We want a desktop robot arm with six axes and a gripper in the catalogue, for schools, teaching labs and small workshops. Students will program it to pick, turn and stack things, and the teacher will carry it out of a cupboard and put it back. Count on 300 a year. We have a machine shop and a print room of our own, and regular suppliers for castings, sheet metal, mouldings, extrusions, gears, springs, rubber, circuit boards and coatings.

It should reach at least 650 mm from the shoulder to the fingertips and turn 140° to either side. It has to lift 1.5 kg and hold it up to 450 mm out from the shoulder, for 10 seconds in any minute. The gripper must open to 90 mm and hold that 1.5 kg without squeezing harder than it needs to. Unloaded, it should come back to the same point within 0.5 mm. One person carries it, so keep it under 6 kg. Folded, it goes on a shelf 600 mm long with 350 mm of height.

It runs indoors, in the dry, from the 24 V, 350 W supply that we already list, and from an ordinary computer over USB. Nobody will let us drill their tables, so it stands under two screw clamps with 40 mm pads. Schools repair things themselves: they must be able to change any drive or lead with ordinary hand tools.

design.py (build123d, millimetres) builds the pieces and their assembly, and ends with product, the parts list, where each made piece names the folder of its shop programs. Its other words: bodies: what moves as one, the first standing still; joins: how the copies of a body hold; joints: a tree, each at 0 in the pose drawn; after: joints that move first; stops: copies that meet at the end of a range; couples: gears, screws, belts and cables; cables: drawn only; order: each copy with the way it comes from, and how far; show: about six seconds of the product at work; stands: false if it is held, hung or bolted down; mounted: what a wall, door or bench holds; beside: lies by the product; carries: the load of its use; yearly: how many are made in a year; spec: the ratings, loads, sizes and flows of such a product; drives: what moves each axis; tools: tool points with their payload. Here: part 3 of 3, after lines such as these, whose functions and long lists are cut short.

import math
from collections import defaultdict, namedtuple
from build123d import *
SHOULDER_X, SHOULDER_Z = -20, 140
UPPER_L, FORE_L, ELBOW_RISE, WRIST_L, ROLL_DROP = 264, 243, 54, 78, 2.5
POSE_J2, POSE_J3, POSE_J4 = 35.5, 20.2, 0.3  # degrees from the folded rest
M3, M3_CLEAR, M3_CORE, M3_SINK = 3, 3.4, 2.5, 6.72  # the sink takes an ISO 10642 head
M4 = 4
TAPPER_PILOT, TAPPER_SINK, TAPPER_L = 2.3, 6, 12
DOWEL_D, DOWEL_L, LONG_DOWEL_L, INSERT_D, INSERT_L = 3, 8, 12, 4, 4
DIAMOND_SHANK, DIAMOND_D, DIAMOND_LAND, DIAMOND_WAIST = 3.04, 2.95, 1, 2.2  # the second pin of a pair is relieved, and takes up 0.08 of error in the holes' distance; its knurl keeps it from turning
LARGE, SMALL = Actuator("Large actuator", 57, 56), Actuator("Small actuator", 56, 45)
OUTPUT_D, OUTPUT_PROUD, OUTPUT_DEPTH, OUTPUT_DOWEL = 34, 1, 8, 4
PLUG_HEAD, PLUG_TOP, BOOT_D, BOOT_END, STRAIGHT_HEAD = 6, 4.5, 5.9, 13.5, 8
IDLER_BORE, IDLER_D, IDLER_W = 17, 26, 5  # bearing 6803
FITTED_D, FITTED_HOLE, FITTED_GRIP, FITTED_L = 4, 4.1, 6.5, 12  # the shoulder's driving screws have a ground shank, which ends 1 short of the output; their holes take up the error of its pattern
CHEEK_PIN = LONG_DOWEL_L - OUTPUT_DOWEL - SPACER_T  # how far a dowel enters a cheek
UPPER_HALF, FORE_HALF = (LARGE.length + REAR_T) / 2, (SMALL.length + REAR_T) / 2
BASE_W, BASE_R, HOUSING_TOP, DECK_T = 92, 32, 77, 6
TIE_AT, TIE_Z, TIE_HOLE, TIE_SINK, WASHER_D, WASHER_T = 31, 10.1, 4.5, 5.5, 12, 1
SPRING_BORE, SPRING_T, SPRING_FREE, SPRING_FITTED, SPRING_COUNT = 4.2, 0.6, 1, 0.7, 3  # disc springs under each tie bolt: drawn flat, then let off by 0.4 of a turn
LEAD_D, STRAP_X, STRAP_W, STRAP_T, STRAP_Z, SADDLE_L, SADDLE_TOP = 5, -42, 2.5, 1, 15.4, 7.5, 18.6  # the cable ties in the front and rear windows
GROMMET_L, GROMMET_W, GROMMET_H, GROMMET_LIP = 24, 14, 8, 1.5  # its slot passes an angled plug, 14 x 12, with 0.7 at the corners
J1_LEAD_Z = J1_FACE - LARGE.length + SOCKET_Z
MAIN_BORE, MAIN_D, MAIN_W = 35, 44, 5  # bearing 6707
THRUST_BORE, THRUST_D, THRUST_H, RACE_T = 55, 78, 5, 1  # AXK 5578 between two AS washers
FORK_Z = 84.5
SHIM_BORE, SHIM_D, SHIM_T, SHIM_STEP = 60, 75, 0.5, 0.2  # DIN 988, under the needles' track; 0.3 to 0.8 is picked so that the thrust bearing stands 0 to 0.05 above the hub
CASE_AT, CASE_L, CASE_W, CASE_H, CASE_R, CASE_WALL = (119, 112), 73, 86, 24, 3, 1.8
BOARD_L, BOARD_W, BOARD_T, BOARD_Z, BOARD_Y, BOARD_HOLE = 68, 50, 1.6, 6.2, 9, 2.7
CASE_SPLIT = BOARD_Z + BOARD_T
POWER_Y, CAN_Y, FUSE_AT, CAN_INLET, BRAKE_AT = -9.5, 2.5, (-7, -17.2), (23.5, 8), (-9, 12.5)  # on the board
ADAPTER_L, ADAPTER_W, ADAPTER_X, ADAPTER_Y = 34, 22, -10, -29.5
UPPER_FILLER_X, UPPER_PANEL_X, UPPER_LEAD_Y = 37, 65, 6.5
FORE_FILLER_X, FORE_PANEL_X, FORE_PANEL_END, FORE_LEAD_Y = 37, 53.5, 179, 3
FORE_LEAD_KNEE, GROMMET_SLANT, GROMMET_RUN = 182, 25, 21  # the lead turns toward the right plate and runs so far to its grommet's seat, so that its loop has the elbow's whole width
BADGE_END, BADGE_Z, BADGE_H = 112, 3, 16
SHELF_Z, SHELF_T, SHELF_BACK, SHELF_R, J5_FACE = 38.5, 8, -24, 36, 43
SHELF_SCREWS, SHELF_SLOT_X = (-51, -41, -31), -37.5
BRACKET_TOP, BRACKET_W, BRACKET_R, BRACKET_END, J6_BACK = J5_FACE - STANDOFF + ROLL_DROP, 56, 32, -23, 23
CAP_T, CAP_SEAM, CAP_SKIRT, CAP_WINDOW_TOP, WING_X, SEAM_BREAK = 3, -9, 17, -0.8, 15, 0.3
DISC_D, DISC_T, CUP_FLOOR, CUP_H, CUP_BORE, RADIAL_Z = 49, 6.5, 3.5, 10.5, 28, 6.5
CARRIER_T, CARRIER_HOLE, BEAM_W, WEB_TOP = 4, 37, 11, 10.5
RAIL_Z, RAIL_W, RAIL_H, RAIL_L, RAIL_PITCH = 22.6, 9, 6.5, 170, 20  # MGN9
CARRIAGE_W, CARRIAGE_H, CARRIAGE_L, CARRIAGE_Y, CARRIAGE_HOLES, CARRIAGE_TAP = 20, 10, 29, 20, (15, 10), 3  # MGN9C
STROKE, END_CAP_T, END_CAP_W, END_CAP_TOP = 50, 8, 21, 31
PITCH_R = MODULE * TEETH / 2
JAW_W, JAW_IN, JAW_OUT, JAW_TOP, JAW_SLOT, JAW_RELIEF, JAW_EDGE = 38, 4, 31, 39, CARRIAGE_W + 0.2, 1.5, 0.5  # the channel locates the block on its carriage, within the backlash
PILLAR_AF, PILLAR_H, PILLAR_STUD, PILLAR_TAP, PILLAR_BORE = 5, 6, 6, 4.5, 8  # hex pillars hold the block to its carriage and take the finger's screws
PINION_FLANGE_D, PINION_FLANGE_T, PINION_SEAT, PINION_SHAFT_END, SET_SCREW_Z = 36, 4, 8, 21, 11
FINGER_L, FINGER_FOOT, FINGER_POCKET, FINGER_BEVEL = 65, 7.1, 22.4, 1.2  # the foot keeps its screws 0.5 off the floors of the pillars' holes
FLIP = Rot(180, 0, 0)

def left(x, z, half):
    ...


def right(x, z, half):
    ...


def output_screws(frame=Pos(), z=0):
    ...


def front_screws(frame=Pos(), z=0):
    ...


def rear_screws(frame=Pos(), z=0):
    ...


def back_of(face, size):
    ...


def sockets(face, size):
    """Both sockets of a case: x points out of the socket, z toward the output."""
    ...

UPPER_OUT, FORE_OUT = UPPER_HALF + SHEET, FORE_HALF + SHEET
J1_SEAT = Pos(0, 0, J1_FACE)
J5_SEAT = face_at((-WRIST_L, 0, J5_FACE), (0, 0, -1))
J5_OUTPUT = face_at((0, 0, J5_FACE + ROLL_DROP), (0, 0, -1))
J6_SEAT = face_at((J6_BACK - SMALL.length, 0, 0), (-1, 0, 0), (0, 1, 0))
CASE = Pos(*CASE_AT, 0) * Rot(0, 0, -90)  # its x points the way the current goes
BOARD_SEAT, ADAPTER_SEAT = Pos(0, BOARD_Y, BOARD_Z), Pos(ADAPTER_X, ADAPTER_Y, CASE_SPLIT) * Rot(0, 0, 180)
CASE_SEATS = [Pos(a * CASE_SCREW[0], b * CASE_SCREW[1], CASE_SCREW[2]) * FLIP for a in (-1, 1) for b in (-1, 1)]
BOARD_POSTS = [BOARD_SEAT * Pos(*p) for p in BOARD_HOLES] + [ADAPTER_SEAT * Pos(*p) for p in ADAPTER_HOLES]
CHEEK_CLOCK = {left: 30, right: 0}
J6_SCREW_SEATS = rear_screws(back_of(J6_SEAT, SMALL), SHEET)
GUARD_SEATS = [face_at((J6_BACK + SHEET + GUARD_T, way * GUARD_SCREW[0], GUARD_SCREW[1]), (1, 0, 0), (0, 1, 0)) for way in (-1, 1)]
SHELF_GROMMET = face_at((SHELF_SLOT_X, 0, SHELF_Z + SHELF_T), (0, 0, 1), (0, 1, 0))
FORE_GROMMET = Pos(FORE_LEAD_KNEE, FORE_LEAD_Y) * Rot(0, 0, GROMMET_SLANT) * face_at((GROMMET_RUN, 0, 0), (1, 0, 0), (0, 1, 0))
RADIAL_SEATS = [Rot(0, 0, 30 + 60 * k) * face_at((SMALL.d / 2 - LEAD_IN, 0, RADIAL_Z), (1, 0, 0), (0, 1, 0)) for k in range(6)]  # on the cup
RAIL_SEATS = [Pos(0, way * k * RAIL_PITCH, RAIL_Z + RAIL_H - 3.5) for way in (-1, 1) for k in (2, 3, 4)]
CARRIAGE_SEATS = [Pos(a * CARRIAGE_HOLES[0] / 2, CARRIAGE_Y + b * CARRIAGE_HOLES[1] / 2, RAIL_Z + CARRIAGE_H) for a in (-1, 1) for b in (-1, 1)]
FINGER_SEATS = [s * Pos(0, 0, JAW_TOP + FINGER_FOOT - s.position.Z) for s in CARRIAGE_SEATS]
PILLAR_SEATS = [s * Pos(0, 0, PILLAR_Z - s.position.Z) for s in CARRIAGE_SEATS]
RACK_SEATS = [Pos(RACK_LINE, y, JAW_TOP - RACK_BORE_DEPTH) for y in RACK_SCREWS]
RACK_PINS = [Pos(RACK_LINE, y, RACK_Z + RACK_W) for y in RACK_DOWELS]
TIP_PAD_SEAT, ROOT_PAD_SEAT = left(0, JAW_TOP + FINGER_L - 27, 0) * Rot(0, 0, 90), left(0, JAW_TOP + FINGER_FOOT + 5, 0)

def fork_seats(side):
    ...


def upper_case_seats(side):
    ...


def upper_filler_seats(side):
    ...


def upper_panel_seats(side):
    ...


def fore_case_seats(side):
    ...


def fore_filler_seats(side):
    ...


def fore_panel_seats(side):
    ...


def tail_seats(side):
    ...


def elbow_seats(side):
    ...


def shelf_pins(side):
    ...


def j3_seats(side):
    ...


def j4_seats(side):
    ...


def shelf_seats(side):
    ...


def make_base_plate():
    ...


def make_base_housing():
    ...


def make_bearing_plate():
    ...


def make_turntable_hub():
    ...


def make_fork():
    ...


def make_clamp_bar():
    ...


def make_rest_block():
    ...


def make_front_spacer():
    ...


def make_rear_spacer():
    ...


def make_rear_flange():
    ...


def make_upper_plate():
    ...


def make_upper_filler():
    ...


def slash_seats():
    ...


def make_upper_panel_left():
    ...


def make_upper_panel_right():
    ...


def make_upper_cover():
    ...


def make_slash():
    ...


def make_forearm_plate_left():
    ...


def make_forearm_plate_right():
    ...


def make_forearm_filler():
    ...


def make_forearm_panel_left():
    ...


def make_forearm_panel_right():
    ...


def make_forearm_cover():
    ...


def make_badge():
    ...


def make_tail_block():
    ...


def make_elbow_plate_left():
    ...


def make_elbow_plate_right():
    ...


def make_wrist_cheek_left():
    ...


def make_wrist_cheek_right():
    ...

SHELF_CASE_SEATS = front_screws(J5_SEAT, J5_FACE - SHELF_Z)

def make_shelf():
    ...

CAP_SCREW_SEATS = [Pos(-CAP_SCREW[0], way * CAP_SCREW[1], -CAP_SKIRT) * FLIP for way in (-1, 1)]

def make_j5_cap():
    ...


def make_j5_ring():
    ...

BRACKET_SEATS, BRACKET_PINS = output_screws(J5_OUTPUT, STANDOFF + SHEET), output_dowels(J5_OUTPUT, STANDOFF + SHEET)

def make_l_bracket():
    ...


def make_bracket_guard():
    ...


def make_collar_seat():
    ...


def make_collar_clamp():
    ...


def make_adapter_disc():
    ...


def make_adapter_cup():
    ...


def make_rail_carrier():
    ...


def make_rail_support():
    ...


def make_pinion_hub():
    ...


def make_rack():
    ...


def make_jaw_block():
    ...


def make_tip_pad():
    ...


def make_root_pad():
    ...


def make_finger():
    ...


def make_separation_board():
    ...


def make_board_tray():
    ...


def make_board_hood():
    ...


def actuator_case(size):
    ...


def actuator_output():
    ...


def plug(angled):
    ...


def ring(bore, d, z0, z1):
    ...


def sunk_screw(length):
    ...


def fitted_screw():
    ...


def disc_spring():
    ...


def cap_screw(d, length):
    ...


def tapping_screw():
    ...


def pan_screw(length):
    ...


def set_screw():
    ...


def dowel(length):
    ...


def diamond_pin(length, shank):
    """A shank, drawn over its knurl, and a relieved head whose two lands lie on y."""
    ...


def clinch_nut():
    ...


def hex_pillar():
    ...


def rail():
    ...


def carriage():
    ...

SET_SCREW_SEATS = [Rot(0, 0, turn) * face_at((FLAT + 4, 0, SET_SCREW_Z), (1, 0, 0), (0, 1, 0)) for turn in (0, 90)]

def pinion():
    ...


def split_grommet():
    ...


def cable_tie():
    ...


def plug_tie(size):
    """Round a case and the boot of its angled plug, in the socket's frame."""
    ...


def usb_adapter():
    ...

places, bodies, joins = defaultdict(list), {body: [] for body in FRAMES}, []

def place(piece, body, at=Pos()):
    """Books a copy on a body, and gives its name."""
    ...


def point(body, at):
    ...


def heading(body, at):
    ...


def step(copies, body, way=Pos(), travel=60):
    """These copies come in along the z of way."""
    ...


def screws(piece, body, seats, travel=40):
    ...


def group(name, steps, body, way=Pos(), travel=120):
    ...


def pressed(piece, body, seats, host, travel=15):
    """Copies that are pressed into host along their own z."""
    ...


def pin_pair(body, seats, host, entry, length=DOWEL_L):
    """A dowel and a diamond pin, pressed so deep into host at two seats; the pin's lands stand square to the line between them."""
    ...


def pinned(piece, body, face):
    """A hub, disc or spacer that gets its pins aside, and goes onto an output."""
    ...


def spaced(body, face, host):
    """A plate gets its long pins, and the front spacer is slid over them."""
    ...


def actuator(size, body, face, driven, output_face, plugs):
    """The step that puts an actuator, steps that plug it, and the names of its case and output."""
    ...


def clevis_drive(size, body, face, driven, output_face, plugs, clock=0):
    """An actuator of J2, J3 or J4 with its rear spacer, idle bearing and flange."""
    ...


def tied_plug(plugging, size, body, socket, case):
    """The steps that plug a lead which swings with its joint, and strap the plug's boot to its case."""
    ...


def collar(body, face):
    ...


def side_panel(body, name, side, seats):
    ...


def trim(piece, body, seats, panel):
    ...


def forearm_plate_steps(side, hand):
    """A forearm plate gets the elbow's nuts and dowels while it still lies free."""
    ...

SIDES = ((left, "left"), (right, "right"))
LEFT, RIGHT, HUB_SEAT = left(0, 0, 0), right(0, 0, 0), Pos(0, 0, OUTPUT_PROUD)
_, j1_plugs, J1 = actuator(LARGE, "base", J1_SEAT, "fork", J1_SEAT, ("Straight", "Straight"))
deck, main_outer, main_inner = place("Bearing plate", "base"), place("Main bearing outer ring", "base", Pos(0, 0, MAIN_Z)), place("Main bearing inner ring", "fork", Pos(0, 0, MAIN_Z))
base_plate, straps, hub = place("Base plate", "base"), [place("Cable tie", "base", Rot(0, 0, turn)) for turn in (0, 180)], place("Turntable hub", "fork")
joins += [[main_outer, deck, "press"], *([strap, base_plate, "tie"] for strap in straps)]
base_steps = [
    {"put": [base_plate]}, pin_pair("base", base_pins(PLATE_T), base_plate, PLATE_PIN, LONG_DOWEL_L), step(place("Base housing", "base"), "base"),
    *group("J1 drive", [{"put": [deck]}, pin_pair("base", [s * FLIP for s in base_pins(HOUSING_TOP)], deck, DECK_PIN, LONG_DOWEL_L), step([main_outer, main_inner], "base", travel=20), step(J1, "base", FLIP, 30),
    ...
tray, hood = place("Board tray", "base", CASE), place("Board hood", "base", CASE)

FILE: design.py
case_steps = [
    {"put": [tray]}, step([place("Separation board", "base", CASE * BOARD_SEAT), place("USB adapter", "base", CASE * ADAPTER_SEAT)], "base", travel=20),
    screws("Board screw", "base", [CASE * s * Pos(0, 0, BOARD_T) for s in BOARD_POSTS], 20),
    step(hood, "base", travel=30), screws("Tapping screw", "base", [CASE * s for s in CASE_SEATS], 20)]

# Upper arm with J2 and J3: it is built on its right plate, and its lead is plugged at both ends before the filler covers it
j2_steps, (j2_inner, j2_outer), J2 = clevis_drive(LARGE, "upper arm", left(0, 0, UPPER_HALF), "fork", left(SHOULDER_X, SHOULDER_Z, UPPER_HALF), ("Straight", "Angled"))
j2_steps += pinned("Front spacer", "fork", left(SHOULDER_X, SHOULDER_Z, UPPER_HALF))
j3_steps, (j3_outer, j3_inner), J3 = clevis_drive(LARGE, "upper arm", left(UPPER_L, 0, UPPER_HALF), "forearm", left(FORE_L, -ELBOW_RISE, UPPER_HALF), ("Angled", "Straight"))
left_plate, right_plate = place("Upper plate", "upper arm"), place("Upper plate", "upper arm", Pos(UPPER_L, 0, 0) * Rot(0, 0, 180))
upper_steps = [
    {"put": [right_plate]}, *group("J2", j2_steps, "upper arm", LEFT), *group("J3", j3_steps, "upper arm", LEFT), screws("Screw M3x8", "upper arm", upper_case_seats(right)), j2_inner, j3_inner,
    step(place("Upper filler", "upper arm"), "upper arm", LEFT, 80), screws("Tapping screw", "upper arm", upper_filler_seats(right)),
    step(left_plate, "upper arm", LEFT), screws("Screw M3x8", "upper arm", upper_case_seats(left)), screws("Tapping screw", "upper arm", upper_filler_seats(left))]
upper_panels = []
for side, hand in SIDES:
    panel, panel_steps = side_panel("upper arm", "Upper panel " + hand, side, upper_panel_seats)
    slashes = slash_seats() if side is left else [s * Pos(0, 0, -2 * UPPER_OUT) * FLIP for s in slash_seats()]
    upper_steps += [*panel_steps, trim("Slash", "upper arm", slashes, panel)]
    upper_panels.append(panel)
upper_steps.append(step(upper_cover := place("Upper cover", "upper arm"), "upper arm", FLIP))
joins += [[upper_cover, panel, "snap"] for panel in upper_panels]

# Forearm with J4, built likewise
j4_steps, (j4_inner, j4_outer), J4 = clevis_drive(SMALL, "forearm", left(0, 0, FORE_HALF), "wrist", left(0, 0, FORE_HALF), ("Straight", "Angled"), CHEEK_CLOCK[left])
fore_steps = [
    *forearm_plate_steps(right, "right"), *group("J4", j4_steps, "forearm", LEFT), screws("Screw M3x8", "forearm", fore_case_seats(right)), j4_inner,
    step(fore_filler := place("Forearm filler", "forearm"), "forearm", LEFT, 80), pressed("Grommet", "forearm", [FORE_GROMMET], fore_filler, GROMMET_H + 1),
    step(place("Tail block", "forearm"), "forearm", LEFT, 80), screws("Tapping screw", "forearm", fore_filler_seats(right) + tail_seats(right)),
    *group("left forearm plate", forearm_plate_steps(left, "left"), "forearm", LEFT, 60),
    screws("Screw M3x8", "forearm", fore_case_seats(left)), screws("Tapping screw", "forearm", fore_filler_seats(left) + tail_seats(left))]
fore_panels = []
for side, hand in SIDES:
    panel, panel_steps = side_panel("forearm", "Forearm panel " + hand, side, fore_panel_seats)
    fore_steps += [*panel_steps, trim("Badge", "forearm", [side(0, BADGE_Z, FORE_OUT)], panel)]
    fore_panels.append(panel)
fore_cover = place("Forearm cover", "forearm")
joins += [[fore_cover, panel, "snap"] for panel in fore_panels]
elbow_left = place("Elbow plate left", "forearm")
fore_steps += [*group("left elbow plate", [{"put": [elbow_left]}, *spaced("forearm", left(FORE_L, -ELBOW_RISE, UPPER_HALF), elbow_left)], "forearm", LEFT, 60),
               screws("Screw M3x10", "forearm", elbow_seats(left))]

# Gripper
grip_steps, grip_plugs, GRIP = actuator(SMALL, "gripper", Pos(), "pinion", Pos(), ("Angled",))
CUP_SEAT = back_of(Pos(), SMALL)
JAWS = ("right jaw", "left jaw")
grip_steps += [
    *grip_plugs, *collar("gripper", Pos()), step(place("Adapter cup", "gripper", CUP_SEAT), "gripper", CUP_SEAT), screws("Screw M3x8", "gripper", rear_screws(CUP_SEAT, CUP_FLOOR)),
    step(place("Rail carrier", "gripper"), "gripper"), screws("Screw M3x10", "gripper", front_screws(z=CARRIER_T)),
    *pinned("Pinion hub", "pinion", Pos()), screws("Screw M3x10", "pinion", output_screws(HUB_SEAT, PINION_FLANGE_T)),
    step(place("Pinion", "pinion", HUB_SEAT), "pinion"), *[screws("Set screw", "pinion", [HUB_SEAT * s], 10) for s in SET_SCREW_SEATS],
    step(place("Rail support", "gripper"), "gripper")]
for jaw in JAWS:
    rack = place("Rack", jaw)
    grip_steps += group(jaw + " rack", [{"put": [rack]}, pin_pair(jaw, RACK_PINS, rack, DOWEL_L / 2)], jaw, travel=60)
grip_steps += [step([place("Rail", "gripper"), *[place("Carriage", jaw) for jaw in JAWS]], "gripper"), screws("Cap screw M3x25", "gripper", RAIL_SEATS)]
for jaw in JAWS:
    grip_steps += [step(place("Jaw block", jaw), jaw), screws("Hex pillar", jaw, PILLAR_SEATS, 20), screws("Cap screw M3x16", jaw, RACK_SEATS)]
for jaw in JAWS:
    finger = place("Finger", jaw)
    grip_steps += [*group(jaw + " finger", [{"put": [finger]}, trim("Tip pad", jaw, [TIP_PAD_SEAT], finger), trim("Root pad", jaw, [ROOT_PAD_SEAT], finger)], jaw, travel=80),
                   screws("Screw M3x8", jaw, FINGER_SEATS, 80)]

# Wrist with J5, roll bracket with J6. The lead from J4 is threaded through the shelf before its split grommet goes in
_, (j5_rear, j5_front), J5 = actuator(SMALL, "wrist", J5_SEAT, "roll bracket", J5_OUTPUT, ("Angled", "Angled"))
J6_OUTPUT = Pos(0, 0, -SMALL.length - CUP_FLOOR - DISC_T - OUTPUT_PROUD)
j6_steps, j6_plugs, J6 = actuator(SMALL, "roll bracket", J6_SEAT, "gripper", J6_OUTPUT, ("Angled", "Angled"))
j6_steps += [*j6_plugs, *collar("roll bracket", J6_SEAT), *pinned("Adapter disc", "gripper", J6_OUTPUT), screws("Screw M3x12", "gripper", output_screws(J6_OUTPUT * HUB_SEAT, DISC_T)),
             *group("gripper", grip_steps, "gripper", travel=40), *[screws("Screw M3x8", "gripper", [CUP_SEAT * s], 20) for s in RADIAL_SEATS]]
CAP_SEAT = back_of(J5_SEAT, SMALL)
shelf, bracket, cheek_left = place("Shelf", "wrist"), place("L bracket", "roll bracket"), place("Wrist cheek left", "wrist")
cap_steps = [{"put": [place("J5 cap", "wrist", CAP_SEAT)]}, step(place("J5 ring", "wrist", CAP_SEAT), "wrist", FLIP, 20), screws("Ring screw", "wrist", [CAP_SEAT * s for s in CAP_SCREW_SEATS], 20)]
wrist_steps = [
    {"put": [shelf]}, *[pin_pair("wrist", shelf_pins(side), shelf, DOWEL_L - CHEEK_PIN) for side, _ in SIDES],
    step(J5, "wrist", travel=120), screws("Screw M3x10", "wrist", SHELF_CASE_SEATS), j5_rear, pressed("Grommet", "wrist", [SHELF_GROMMET], shelf),
    *group("bracket", [{"put": [bracket]}, *spaced("roll bracket", J5_OUTPUT, bracket)], "roll bracket", FLIP, 60), screws("Screw M3x12", "roll bracket", BRACKET_SEATS),
    *group("J6", j6_steps, "roll bracket", FLIP), screws("Screw M3x8", "roll bracket", J6_SCREW_SEATS),
    j5_front, *group("J5 cap and ring", cap_steps, "wrist", travel=60), screws("Screw M3x8", "wrist", rear_screws(CAP_SEAT, CAP_T)),
    step(place("Bracket guard", "roll bracket"), "roll bracket", GUARD_SEATS[0]), screws("Screw M3x10", "roll bracket", GUARD_SEATS),
    *group("left cheek", [{"put": [cheek_left]}, *spaced("wrist", left(0, 0, FORE_HALF) * Rot(0, 0, CHEEK_CLOCK[left]), cheek_left)], "wrist", LEFT, 60), screws("Screw M3x12", "wrist", shelf_seats(left))]

# The links are built aside and joined from the base outward, the driven side first
order = [
    {"group": "base", "steps": base_steps}, step("@base", "base"),
    *group("upper arm", upper_steps, "fork"), screws("Fitted screw", "fork", fork_seats(left)), screws("Screw M3x8", "fork", fork_seats(right)),
    *tied_plug(j2_outer, LARGE, "upper arm", sockets(left(0, 0, UPPER_HALF), LARGE)[1], J2[0]),
    *group("forearm", fore_steps, "forearm", LEFT), screws("Screw M3x14", "forearm", j3_seats(left)),
    *tied_plug(j3_outer, LARGE, "upper arm", sockets(left(UPPER_L, 0, UPPER_HALF), LARGE)[0], J3[0]),
    step(place("Elbow plate right", "forearm"), "forearm", RIGHT), screws("Screw M3x10", "forearm", elbow_seats(right) + j3_seats(right)), step(fore_cover, "forearm"),
    *group("wrist", wrist_steps, "wrist", LEFT), screws("Screw M3x14", "wrist", j4_seats(left)),
    *tied_plug(j4_outer, SMALL, "forearm", sockets(left(0, 0, FORE_HALF), SMALL)[1], J4[0]),
    step(place("Wrist cheek right", "wrist"), "wrist", RIGHT), screws("Screw M3x12", "wrist", shelf_seats(right)), screws("Screw M3x10", "wrist", j4_seats(right)),
    *group("board case", case_steps, "base", travel=40)]


def copies(name, shape):
    return [at * shape for at in places[name]]


if __name__ == "__main__":
    assembly = Compound(children=[
        *copies("Bearing plate", make_bearing_plate()),  # Bearing plate
        *copies("Base plate", make_base_plate()),  # Base plate
        *copies("Turntable hub", make_turntable_hub()),  # Turntable hub
        *copies("Separation board", make_separation_board()),  # Separation board
        *copies("Base housing", make_base_housing()),  # Base housing
        *copies("Fork", make_fork()),  # Fork
        *copies("Rest block", make_rest_block()),  # Rest block
        *copies("Rear spacer", make_rear_spacer()),  # Rear spacer
        *copies("Rear flange", make_rear_flange()),  # Rear flange
        *copies("Front spacer", make_front_spacer()),  # Front spacer
        *copies("Upper plate", make_upper_plate()),  # Upper plate
        *copies("Upper filler", make_upper_filler()),  # Upper filler
        *copies("Upper panel left", make_upper_panel_left()),  # Upper panel left
        *copies("Slash", make_slash()),  # Slash
        *copies("Upper panel right", make_upper_panel_right()),  # Upper panel right
        *copies("Upper cover", make_upper_cover()),  # Upper cover
        *copies("Forearm plate left", make_forearm_plate_left()),  # Forearm plate left
        *copies("Forearm filler", make_forearm_filler()),  # Forearm filler
        *copies("Tail block", make_tail_block()),  # Tail block
        *copies("Forearm plate right", make_forearm_plate_right()),  # Forearm plate right
        *copies("Forearm panel left", make_forearm_panel_left()),  # Forearm panel left
        *copies("Badge", make_badge()),  # Badge
        *copies("Forearm panel right", make_forearm_panel_right()),  # Forearm panel right
        *copies("Forearm cover", make_forearm_cover()),  # Forearm cover
        *copies("Collar seat", make_collar_seat()),  # Collar seat
        *copies("Collar clamp", make_collar_clamp()),  # Collar clamp
        *copies("Adapter cup", make_adapter_cup()),  # Adapter cup
        *copies("Rail carrier", make_rail_carrier()),  # Rail carrier
        *copies("Pinion hub", make_pinion_hub()),  # Pinion hub
        *copies("Rail support", make_rail_support()),  # Rail support
        *copies("Rack", make_rack()),  # Rack
        *copies("Jaw block", make_jaw_block()),  # Jaw block
        *copies("Finger", make_finger()),  # Finger
        *copies("Adapter disc", make_adapter_disc()),  # Adapter disc
        *copies("Shelf", make_shelf()),  # Shelf
        *copies("J5 cap", make_j5_cap()),  # J5 cap
        *copies("J5 ring", make_j5_ring()),  # J5 ring
        *copies("L bracket", make_l_bracket()),  # L bracket
        *copies("Bracket guard", make_bracket_guard()),  # Bracket guard
        *copies("Elbow plate left", make_elbow_plate_left()),  # Elbow plate left
        *copies("Elbow plate right", make_elbow_plate_right()),  # Elbow plate right
        *copies("Wrist cheek left", make_wrist_cheek_left()),  # Wrist cheek left
        *copies("Wrist cheek right", make_wrist_cheek_right()),  # Wrist cheek right
        *copies("Clamp bar", make_clamp_bar()),  # Clamp bar
        *copies("Tip pad", make_tip_pad()),  # Tip pad
        *copies("Root pad", make_root_pad()),  # Root pad
        *copies("Board tray", make_board_tray()),  # Board tray
        *copies("Board hood", make_board_hood()),  # Board hood
        *copies("Large actuator case", actuator_case(LARGE)),  # Large actuator case
        *copies("Large actuator output", actuator_output()),  # Large actuator output
        *copies("Dowel", dowel(DOWEL_L)),  # Dowel
        *copies("Long dowel", dowel(LONG_DOWEL_L)),  # Long dowel
        *copies("Diamond pin", diamond_pin(DOWEL_L, DOWEL_L - OUTPUT_DOWEL)),  # Diamond pin
        *copies("Long diamond pin", diamond_pin(LONG_DOWEL_L, CHEEK_PIN)),  # Long diamond pin
        *copies("Clinch nut", clinch_nut()),  # Clinch nut
        *copies("Hex pillar", hex_pillar()),  # Hex pillar
        *copies("Straight plug", plug(False)),  # Straight plug
        *copies("Main bearing outer ring", ring(38.5, MAIN_D, 0, MAIN_W)),  # Main bearing outer ring
        *copies("Main bearing inner ring", ring(MAIN_BORE, 38.4, 0, MAIN_W)),  # Main bearing inner ring
        *copies("Cable tie", cable_tie()),  # Cable tie
        *copies("Large actuator tie", plug_tie(LARGE)),  # Large actuator tie
        *copies("Small actuator tie", plug_tie(SMALL)),  # Small actuator tie
        *copies("Disc spring", disc_spring()),  # Disc spring
        *copies("Fitted screw", fitted_screw()),  # Fitted screw
        *copies("USB adapter", usb_adapter()),  # USB adapter
        *copies("Board screw", pan_screw(6.5)),  # Board screw
        *copies("Ring screw", pan_screw(13)),  # Ring screw
        *copies("Washer", ring(4.3, WASHER_D, 0, WASHER_T)),  # Washer
        *copies("Thrust shim", ring(SHIM_BORE, SHIM_D, 0, SHIM_T)),  # Thrust shim
        *copies("Thrust bearing cage", ring(THRUST_BORE, THRUST_D, 0, THRUST_H - RACE_T)),  # Thrust bearing cage
        *copies("Thrust bearing washer", ring(THRUST_BORE, THRUST_D, 0, RACE_T)),  # Thrust bearing washer
        *copies("Tapping screw", tapping_screw()),  # Tapping screw
        *copies("Angled plug", plug(True)),  # Angled plug
        *copies("Idle bearing outer ring", ring(20, IDLER_D, 0, IDLER_W)),  # Idle bearing outer ring
        *copies("Idle bearing inner ring", ring(IDLER_BORE, 19.9, 0, IDLER_W)),  # Idle bearing inner ring
        *copies("Small actuator case", actuator_case(SMALL)),  # Small actuator case
        *copies("Small actuator output", actuator_output()),  # Small actuator output
        *copies("Grommet", split_grommet()),  # Grommet
        *copies("Insert", ring(M3, INSERT_D, -INSERT_L, 0)),  # Insert
        *copies("Pinion", pinion()),  # Pinion
        *copies("Set screw", set_screw()),  # Set screw
        *copies("Rail", rail()),  # Rail
        *copies("Carriage", carriage()),  # Carriage
        *copies("Cap screw M3x8", cap_screw(M3, 8)),  # Cap screw M3x8
        *copies("Cap screw M3x16", cap_screw(M3, 16)),  # Cap screw M3x16
        *copies("Cap screw M3x25", cap_screw(M3, 25)),  # Cap screw M3x25
        *copies("Cap screw M4x75", cap_screw(M4, 75)),  # Cap screw M4x75
        *copies("Screw M3x8", sunk_screw(8)),  # Screw M3x8
        *copies("Screw M3x10", sunk_screw(10)),  # Screw M3x10
        *copies("Screw M3x12", sunk_screw(12)),  # Screw M3x12
        *copies("Screw M3x14", sunk_screw(14)),  # Screw M3x14
        *copies("Screw M3x16", sunk_screw(16)),  # Screw M3x16
        *copies("Screw M3x20", sunk_screw(20)),  # Screw M3x20
    ])


# ================================================================ product
def made(name, material, finish):
    return {name: {"folder": name.lower().replace(" ", "_"), "material": material, "finish": finish}}


def tapped(seats, depth):
    return [{"male": False, "d": M3, "pitch": 0.5, "from": point("base", s), "to": point("base", s * Pos(0, 0, -depth))} for s in seats]


def actuator_pieces(size, bought, grams):
    return {size.name + " case": {"bought": bought, "finish": "#18181a paint", "material": "aluminium", "grams": grams - 45, "threads": tapped(front_screws() + rear_screws(back_of(Pos(), size)), 6.5)},
            size.name + " output": {"bought": bought, "finish": "blackened steel", "material": "steel", "grams": 45, "threads": tapped(output_screws(z=OUTPUT_PROUD), 7)}}


def hinge(name, on, moves, body, at, span):
    return {"name": name, "type": "hinge", "on": on, "moves": moves, "at": point(body, at), "axis": heading(body, at), "range": span}


def drive(joint, parts, size):
    rated, peak, rpm = (9, 27, 36) if size is LARGE else (3, 7, 120)
    return {"joint": joint, "by": list(parts), "rated": rated, "peak": peak, "speed": 6 * rpm, "brake": False}

def via(body, at, way):
    """A point on a lead, and the lead's direction there, in a body's frame."""
    return [body, point(body, Pos(*at)), heading(body, Location(Plane((0, 0, 0), z_dir=way)))]


def in_grommet(body, seat, depth):
    """A point on a lead that runs into a grommet, so far behind its seat."""
    return [body, point(body, seat * Pos(0, 0, -depth)), heading(body, seat * FLIP)]


def in_case(at, way):
    return ["base", point("base", CASE * Pos(*at)), heading("base", CASE * Location(Plane((0, 0, 0), z_dir=way)))]


def at_plug(body, face, size, k, angled, leaving):
    end = sockets(face, size)[k] * (Pos(PLUG_HEAD / 2, 0, BOOT_END) if angled else Pos(STRAIGHT_HEAD, 0, 0) * Rot(0, 90, 0))
    return [body, point(body, end), heading(body, end if leaving else end * FLIP)]


def lead(d, *through):
    return {"d": d, "finish": "black fabric" if d == LEAD_D else "black plastic", "through": list(through)}


BLACK, LIME, SILVER = "#232325 plastic", "#cfe829 plastic", "aluminium"
BENT, CUT = "aluminium 5052-H32", "aluminium 6061-T6"
PINION_TURN = math.degrees(STROKE / PITCH_R)
GRIP_LIMIT = 0.6  # N m, a setting in the driver
pieces = {}
for names, material, finish in (
        (("Base plate",), "PA6-GF30", BLACK),
        (("Base housing", "Rest block", "J5 cap", "J5 ring", "Collar seat", "Collar clamp", "Finger", "Upper filler", "Forearm filler", "Board tray", "Board hood"), "ABS", BLACK),
        (("Upper panel left", "Upper panel right", "Forearm panel left", "Forearm panel right", "Tail block"), "PLA", BLACK),
        (("Upper cover", "Forearm cover", "Slash", "Badge", "Bracket guard"), "PLA", LIME),
        (("Rail support",), "ABS", LIME),
        (("Fork", "Upper plate", "Forearm plate left", "Forearm plate right", "Elbow plate left", "Elbow plate right", "Wrist cheek left", "Wrist cheek right", "L bracket", "Rail carrier"), BENT, SILVER),
        (("Bearing plate", "Turntable hub", "Front spacer", "Rear spacer", "Rear flange", "Shelf", "Adapter disc", "Adapter cup", "Rack", "Jaw block", "Clamp bar"), CUT, SILVER),
        (("Tip pad", "Root pad"), "rubber NBR", "black rubber"),
        (("Pinion hub",), "aluminium 7075-T6", SILVER),
        (("Separation board",), "FR4", "green plastic")):
    for name in names:
        pieces |= made(name, material, finish)
pieces |= actuator_pieces(LARGE, "joint actuator DM-J4340P 24 V, 40:1 planetary, CAN driver and two encoders", 375)
pieces |= actuator_pieces(SMALL, "joint actuator DM-J4310 24 V, 10:1 planetary, CAN driver and two encoders", 300)
pieces |= {name: {"bought": "ISO10642 " + name.split()[1], "finish": "stainless steel"} for name in places if name.startswith("Screw")}
pieces |= {name: {"bought": "ISO4762 " + name.split()[2], "finish": "stainless steel"} for name in places if name.startswith("Cap screw")}
pieces |= {
    "Tapping screw": {"bought": f"WOOD 3x{TAPPER_L}"},  # a countersunk thread-forming screw for plastics
    "Board screw": {"bought": "TAPPING 2.2x6.5"}, "Ring screw": {"bought": "TAPPING 2.2x13", "finish": "blackened steel"}, "Set screw": {"bought": "ISO4026 M3x4"},
    "Washer": {"bought": "large washer ISO 7093, 4.3 x 12 x 1", "finish": "stainless steel", "material": "steel", "grams": 0.8},
    "Disc spring": {"bought": f"disc spring DIN 2093, {WASHER_D} x {SPRING_BORE} x {SPRING_T}, free height {SPRING_FREE}, 557 N at {SPRING_FITTED}", "finish": "blackened steel", "material": "spring steel", "grams": 0.47},
    "Fitted screw": {"bought": f"countersunk socket shoulder screw class 10.9, M3, shoulder {FITTED_D} g6, {FITTED_L} long", "finish": "zinc steel", "material": "steel", "grams": 1.1,
                     "threads": [tapped([Pos(0, 0, -FITTED_GRIP)], FITTED_L - FITTED_GRIP)[0] | {"male": True}]},
    **{size.name + " tie": {"bought": "cable tie 250 x 2.5", "finish": "black plastic", "material": "PA6", "grams": 0.6, "flexible": True} for size in (LARGE, SMALL)},
    "Insert": {"bought": f"INSERT M3x{INSERT_L}"}, "Clinch nut": {"bought": "CLINCH M3"},
    "Dowel": {"bought": f"ISO2338 {DOWEL_D}x{DOWEL_L}"}, "Long dowel": {"bought": f"ISO2338 {DOWEL_D}x{LONG_DOWEL_L}"},
    **{name: {"bought": f"diamond locating pin, hardened, knurled shank {DIAMOND_SHANK}, head {DIAMOND_D}, {length} long", "finish": "steel", "material": "steel", "grams": grams}
       for name, length, grams in (("Diamond pin", DOWEL_L, 0.4), ("Long diamond pin", LONG_DOWEL_L, 0.55))},
    "Hex pillar": {"bought": "hexagon spacer M3 male-female, 5 across flats, 6 + 6", "finish": "zinc steel", "material": "steel", "grams": 1.1,
                   "threads": [*tapped([Pos(0, 0, PILLAR_H)], PILLAR_TAP), tapped([Pos()], PILLAR_STUD)[0] | {"male": True}]},
    "Idle bearing outer ring": {"bought": "BEARING 6803"}, "Idle bearing inner ring": {"bought": "BEARING 6803"},
    "Main bearing outer ring": {"bought": "ball bearing 6707ZZ 35 x 44 x 5", "finish": "steel", "material": "steel", "grams": 9},
    "Main bearing inner ring": {"bought": "ball bearing 6707ZZ 35 x 44 x 5", "finish": "steel", "material": "steel", "grams": 6},
    "Thrust shim": {"bought": f"shim ring DIN 988 {SHIM_BORE} x {SHIM_D} x {SHIM_T}", "finish": "steel", "material": "steel", "grams": 6.2},
    "Thrust bearing cage": {"bought": "needle thrust bearing AXK 5578 with two washers", "finish": "steel", "material": "steel", "grams": 48},  # cage and lower washer as one ring
    "Thrust bearing washer": {"bought": "needle thrust bearing AXK 5578 with two washers", "finish": "steel", "material": "steel", "grams": 18},
    "Rail": {"bought": "linear guide MGN9 170 mm with two MGN9C carriages", "finish": "steel", "material": "steel", "grams": 62},
    "Carriage": {"bought": "linear guide MGN9 170 mm with two MGN9C carriages", "finish": "blackened steel", "material": "steel", "grams": 16, "threads": tapped(CARRIAGE_SEATS, CARRIAGE_TAP)},
    "Pinion": {"bought": "spur gear module 1, 16 teeth, bore 6, hub with two set screw holes", "finish": "blackened steel", "material": "steel", "grams": 15, "threads": tapped([s * Pos(0, 0, -0.5) for s in SET_SCREW_SEATS], 3)},
    "Straight plug": {"bought": "plug XT30 2+2, straight, 15 A", "finish": "black plastic", "material": "PA6", "grams": 3},
    "Angled plug": {"bought": "plug XT30 2+2, angled, 15 A", "finish": "black plastic", "material": "PA6", "grams": 3},
    "Grommet": {"bought": "split oval grommet and cord grip, slot 24 x 14, lead 5", "finish": "black rubber", "material": "rubber NBR", "grams": 2},
    "Cable tie": {"bought": "cable tie 100 x 2.5", "finish": "black plastic", "material": "PA6", "grams": 0.2, "flexible": True},
    "USB adapter": {"bought": "USB to CAN adapter module 5 V 0.5 W", "finish": "black plastic", "material": "FR4", "grams": 6}}

product = {
    "name": "Desktop six-axis arm with parallel gripper",
    "yearly": 300,
    "pieces": pieces,
    "bodies": bodies,
    # Every screw in metal gets threadlocker. Each actuator's own output bearing locates its joint along the axis, and the thin bearings only centre it.
    # J1's crossed rollers carry the tilting moment, and the thrust bearing backs the fork's floor on the side that presses.
    # On the side that lifts, the second ring of screws and the clamp bar hold it. With 26.4 N m forward the sheet, which yields at 193 MPa, has 150 at a hole's edge;
    # with as much backward it has 130 round a front screw, and only the hole's very edge yields (275 if it were elastic).
    # Each pair of pins is a dowel and a diamond pin, pressed into one piece while it lies free, and a push fit in its mate.
    # The pins carry the peak torques in shear: 1000 N each at J2 and J3, with 250 MPa on a diamond's land in the steel output, and 200 N at the shelf.
    # The fork's six fitted screws, at 1.5 N m and 2500 N each, hold 30 N m by friction; beyond that their shanks bear after 0.1.
    # The disc springs clamp the base with 4 x 557 N, under 6 MPa below a washer, and with 1600 N after 0.3 of creep and cooling; 1400 N keep it shut at full reach.
    "joins": joins,
    "joints": [
        hinge("base yaw", "base", "fork", "base", Pos(0, 0, FORK_Z), [-160, 160]),
        hinge("shoulder", "fork", "upper arm", "upper arm", left(0, 0, 0), [-POSE_J2, 180 - POSE_J2]) | {"after": {"elbow": 145}},
        hinge("elbow", "upper arm", "forearm", "upper arm", right(UPPER_L, 0, 0), [-POSE_J3, 180 - POSE_J3]),
        hinge("wrist pitch", "forearm", "wrist", "forearm", right(0, 0, 0), [-107 - POSE_J4, 90 - POSE_J4]) | {"after": {"elbow": 70}},
        hinge("wrist yaw", "wrist", "roll bracket", "roll bracket", Pos(0, 0, BRACKET_TOP), [-90, 90]),
        hinge("roll", "roll bracket", "gripper", "gripper", J6_OUTPUT, [-180, 180]),
        hinge("grip", "gripper", "pinion", "gripper", FLIP, [0, PINION_TURN]),
        *[{"name": jaw + " slide", "type": "slide", "on": "gripper", "moves": jaw, "at": point(jaw, Pos(0, CARRIAGE_Y, RAIL_Z)), "axis": heading(jaw, right(0, 0, 0)), "range": [0, STROKE]} for jaw in JAWS]],
    "couples": [{"follows": jaw + " slide", "drive": "grip", "ratio": STROKE / PINION_TURN, "between": [f"Rack-{k}", "Pinion-1"]} for k, jaw in enumerate(JAWS, 1)],
    "stops": [{"joint": "shoulder", "at": -POSE_J2, "between": ["Upper filler-1", "Rest block-1"]},
              {"joint": "grip", "at": 0, "between": ["Tip pad-1", "Tip pad-2"]}, {"joint": "grip", "at": PINION_TURN, "between": ["Carriage-1", "Rail support-1"]}],
    # The ratings are the actuators'. With 1.5 kg at full reach, shoulder, elbow and wrist pitch need 26.4, 14.4 and 5.4 N m: over rated, under peak.
    # So the payload is a short-time load, within 70% of reach (19 N m, 4.5 x the rated heat): 10 s in a minute, with the arm folded in between.
    # The controller reads the winding temperatures and folds the arm onto its rest before a driver trips.
    # The gripper's driver stores GRIP_LIMIT: 37.5 N a jaw, whose pads hold three times the payload. It meets the work at 10 mm/s, which adds 11 N for a moment.
    # Wide open, at the tips and with the payload on one jaw, a carriage then takes 3.84 N m in pitch and 0.78 in yaw, of the 7.35 that an MGN9C bears: a static safety of 1.6.
    "drives": [drive("base yaw", J1, LARGE), drive("shoulder", J2, LARGE), drive("elbow", J3, LARGE),
               drive("wrist pitch", J4, SMALL), drive("wrist yaw", J5, SMALL), drive("roll", J6, SMALL), drive("grip", GRIP, SMALL) | {"limit": GRIP_LIMIT}],
    "tools": [{"on": "Finger-1", "at": point("gripper", Pos(0, 0, JAW_TOP + FINGER_L - 15)), "payload_kg": 1.5}],
    # 24 V, 14.6 A from an external 350 W supply: XT30 inlet, 20 A blade fuse, bulk capacitor, brake shunt and bus outlet on the separation board.
    # A comparator switches the shunt fully on at 28.2 V and off at 27.8, both within 0.2: 105 W against 72 W and 19 J of a loaded descent; the surge diode stays shut up to 31 V.
    # An 84 C thermal fuse between the shunt's resistors cuts them off if they stay on; they stand over 5 mm from the hood.
    # The arm has no stop button of its own and no brakes; a latching button in the supply's line cuts all seven drives, and the arm then drops: keep its swing clear.
    # 5 V, 0.1 A from the computer's USB feeds the CAN adapter; CAN runs at 1 Mbit/s with 120 ohm on the board and at the gripper's end.
    # Each actuator holds its own driver and both encoders. Winding currents: large 2.5 A rated, 8 A peak; small 2.5 A rated, 7.5 A peak.
    # The bus carries only their heat (about 0.8 ohm a phase) and their work: 6 A with the payload held at full reach, 10 A lifting it at half speed.
    # The controller scales the speed to keep it under 14 A; the plugs bear 15 A, and 30 A for a minute.
    # Seven round leads, 2 x 1.5 mm2 and a twisted pair, chain them: board, J1, J2, J3, J4, J5, J6, gripper. An eighth joins adapter and board.
    # The first parts into an XT30 and a JST GH plug; the plugs at board and adapter are not drawn
    "cables": [
        lead(LEAD_D, in_case((CASE_L / 2 + 3, BOARD_Y + POWER_Y, CASE_SPLIT + 2.6), (1, 0, 0)), via("base", (106, 32, 12), (-0.6, -1, 0.15)), via("base", (72, 3, 21), (-1, -0.2, 0.05)),
             via("base", (BASE_W / 2, 0, J1_LEAD_Z), (-1, 0, 0)), at_plug("base", J1_SEAT, LARGE, 0, False, False)),
        lead(LEAD_D, at_plug("base", J1_SEAT, LARGE, 1, False, True), via("base", (-BASE_W / 2, 0, J1_LEAD_Z), (-1, 0, 0)), via("base", (-92, -7, 19), (-1, -0.6, 0)), via("base", (-111, -46, 23), (0, -1, 0.2)),
             via("base", (-90, -85, 54), (0.6, -0.3, 1)), via("fork", (-62, -59, 109), (0.4, 1, 0.6)), at_plug("upper arm", left(0, 0, UPPER_HALF), LARGE, 1, True, False)),
        lead(LEAD_D, at_plug("upper arm", left(0, 0, UPPER_HALF), LARGE, 0, False, True), via("upper arm", (86, UPPER_LEAD_Y, 0), (1, 0, 0)), via("upper arm", (UPPER_L - 86, UPPER_LEAD_Y, 0), (1, 0, 0)),
             at_plug("upper arm", left(UPPER_L, 0, UPPER_HALF), LARGE, 1, False, False)),
        lead(LEAD_D, at_plug("upper arm", left(UPPER_L, 0, UPPER_HALF), LARGE, 0, True, True), via("forearm", (278, -13, -36), (0.2, -1, 1)), via("forearm", (264, -24, -15), (-1, 0.2, 0.7)),
             via("forearm", (235, 0, -3), (-0.7, 1, 0.4)), in_grommet("forearm", FORE_GROMMET, -1), in_grommet("forearm", FORE_GROMMET, GROMMET_H),
             via("forearm", (FORE_LEAD_KNEE - 14, FORE_LEAD_Y, 0), (-1, 0, 0)), via("forearm", (72, FORE_LEAD_Y, 0), (-1, 0, 0)), at_plug("forearm", left(0, 0, FORE_HALF), SMALL, 0, False, False)),
        lead(LEAD_D, at_plug("forearm", left(0, 0, FORE_HALF), SMALL, 1, True, True), via("wrist", (-30, -42, -22), (0, -1, 0)), via("wrist", (-32, -63, -6), (-0.2, -0.3, 1)), via("wrist", (-37, -54, 17), (-0.2, 1, 0.7)),
             via("wrist", (-37, -25, 19), (0.1, 1, -0.1)), via("wrist", (-35.5, -7, 24), (0, 1, 0.9)), via("wrist", (SHELF_SLOT_X, 0, SHELF_Z + 1), (0, 0, 1)), via("wrist", (SHELF_SLOT_X, 0, SHELF_Z + SHELF_T), (0, 0, 1)),
             via("wrist", (-42.5, 0, 58), (-0.9, 0, 1)), at_plug("wrist", J5_SEAT, SMALL, 0, True, False)),
        lead(LEAD_D, at_plug("wrist", J5_SEAT, SMALL, 1, True, True), via("wrist", (-124, 13, 41), (-1, 0.9, -0.7)), via("roll bracket", (-70, 41, 31), (-0.5, 1, -0.5)), via("roll bracket", (-61, 65, -3), (1, -0.1, -0.8)),
             via("roll bracket", (-24, 41, -6), (1, -0.7, 0.4)), at_plug("roll bracket", J6_SEAT, SMALL, 0, True, False)),
        lead(LEAD_D, at_plug("roll bracket", J6_SEAT, SMALL, 1, True, True), via("roll bracket", (-34, -45, 2), (-1, -0.8, 0.1)), via("roll bracket", (-68, -71, 13), (-1, -0.3, 0.6)), via("gripper", (38, -50, 18), (0.5, 1, 0.3)),
             via("gripper", (41, -7, 5), (-0.5, 0.7, -1)), at_plug("gripper", Pos(), SMALL, 0, True, False)),
        lead(2, in_case((ADAPTER_X + ADAPTER_L / 2, ADAPTER_Y - 1.5, CASE_SPLIT + 3.7), (1, 0, 0)), in_case((22.5, -16, 17), (0.1, 1, 0.2)), in_case((CAN_INLET[0], 8, 18.7), (0, 1, 0)),
             in_case((CAN_INLET[0], BOARD_Y + CAN_INLET[1], CASE_SPLIT + 4.3), (0, 0, -1)))],
    "order": order,
    "show": [
        {"move": {"base yaw": 40, "shoulder": 55, "elbow": 40, "wrist pitch": -45, "grip": 300}, "seconds": 1.5},
        {"move": {"shoulder": 80, "elbow": 50, "wrist pitch": -45, "roll": 90}, "seconds": 1},
        {"move": {"grip": 90}, "seconds": 0.5},
        {"move": {"base yaw": -50, "shoulder": 45, "elbow": 60, "wrist pitch": -10, "wrist yaw": 45, "roll": -90}, "seconds": 1.7},
        {"move": {"grip": 340}, "seconds": 0.5},
        {"move": {"base yaw": 0, "shoulder": 0, "elbow": 0, "wrist pitch": 0, "wrist yaw": 0, "roll": 0, "grip": 0}, "seconds": 1.3}],
    "stands": False,
    "mounted": ["Base plate-1"],  # two clamps hold it to the table
    "beside": [tray],  # the board case lies on the table
    "carries": [{"on": ["Finger-1", "Finger-2"], "newtons": 15}],
    "spec": {"grams": 4500, "volts": 24, "watts": 350,
             "work": [{"drive": "grip", "by": "motor", "out": "right jaw slide", "travel": STROKE, "newtons": 185, "rated": 3000},  # what the actuator can give
                      {"drive": "grip", "by": "motor", "out": "left jaw slide", "travel": STROKE, "newtons": 37, "rated": 1000 * GRIP_LIMIT}]},  # what its driver lets it give
}
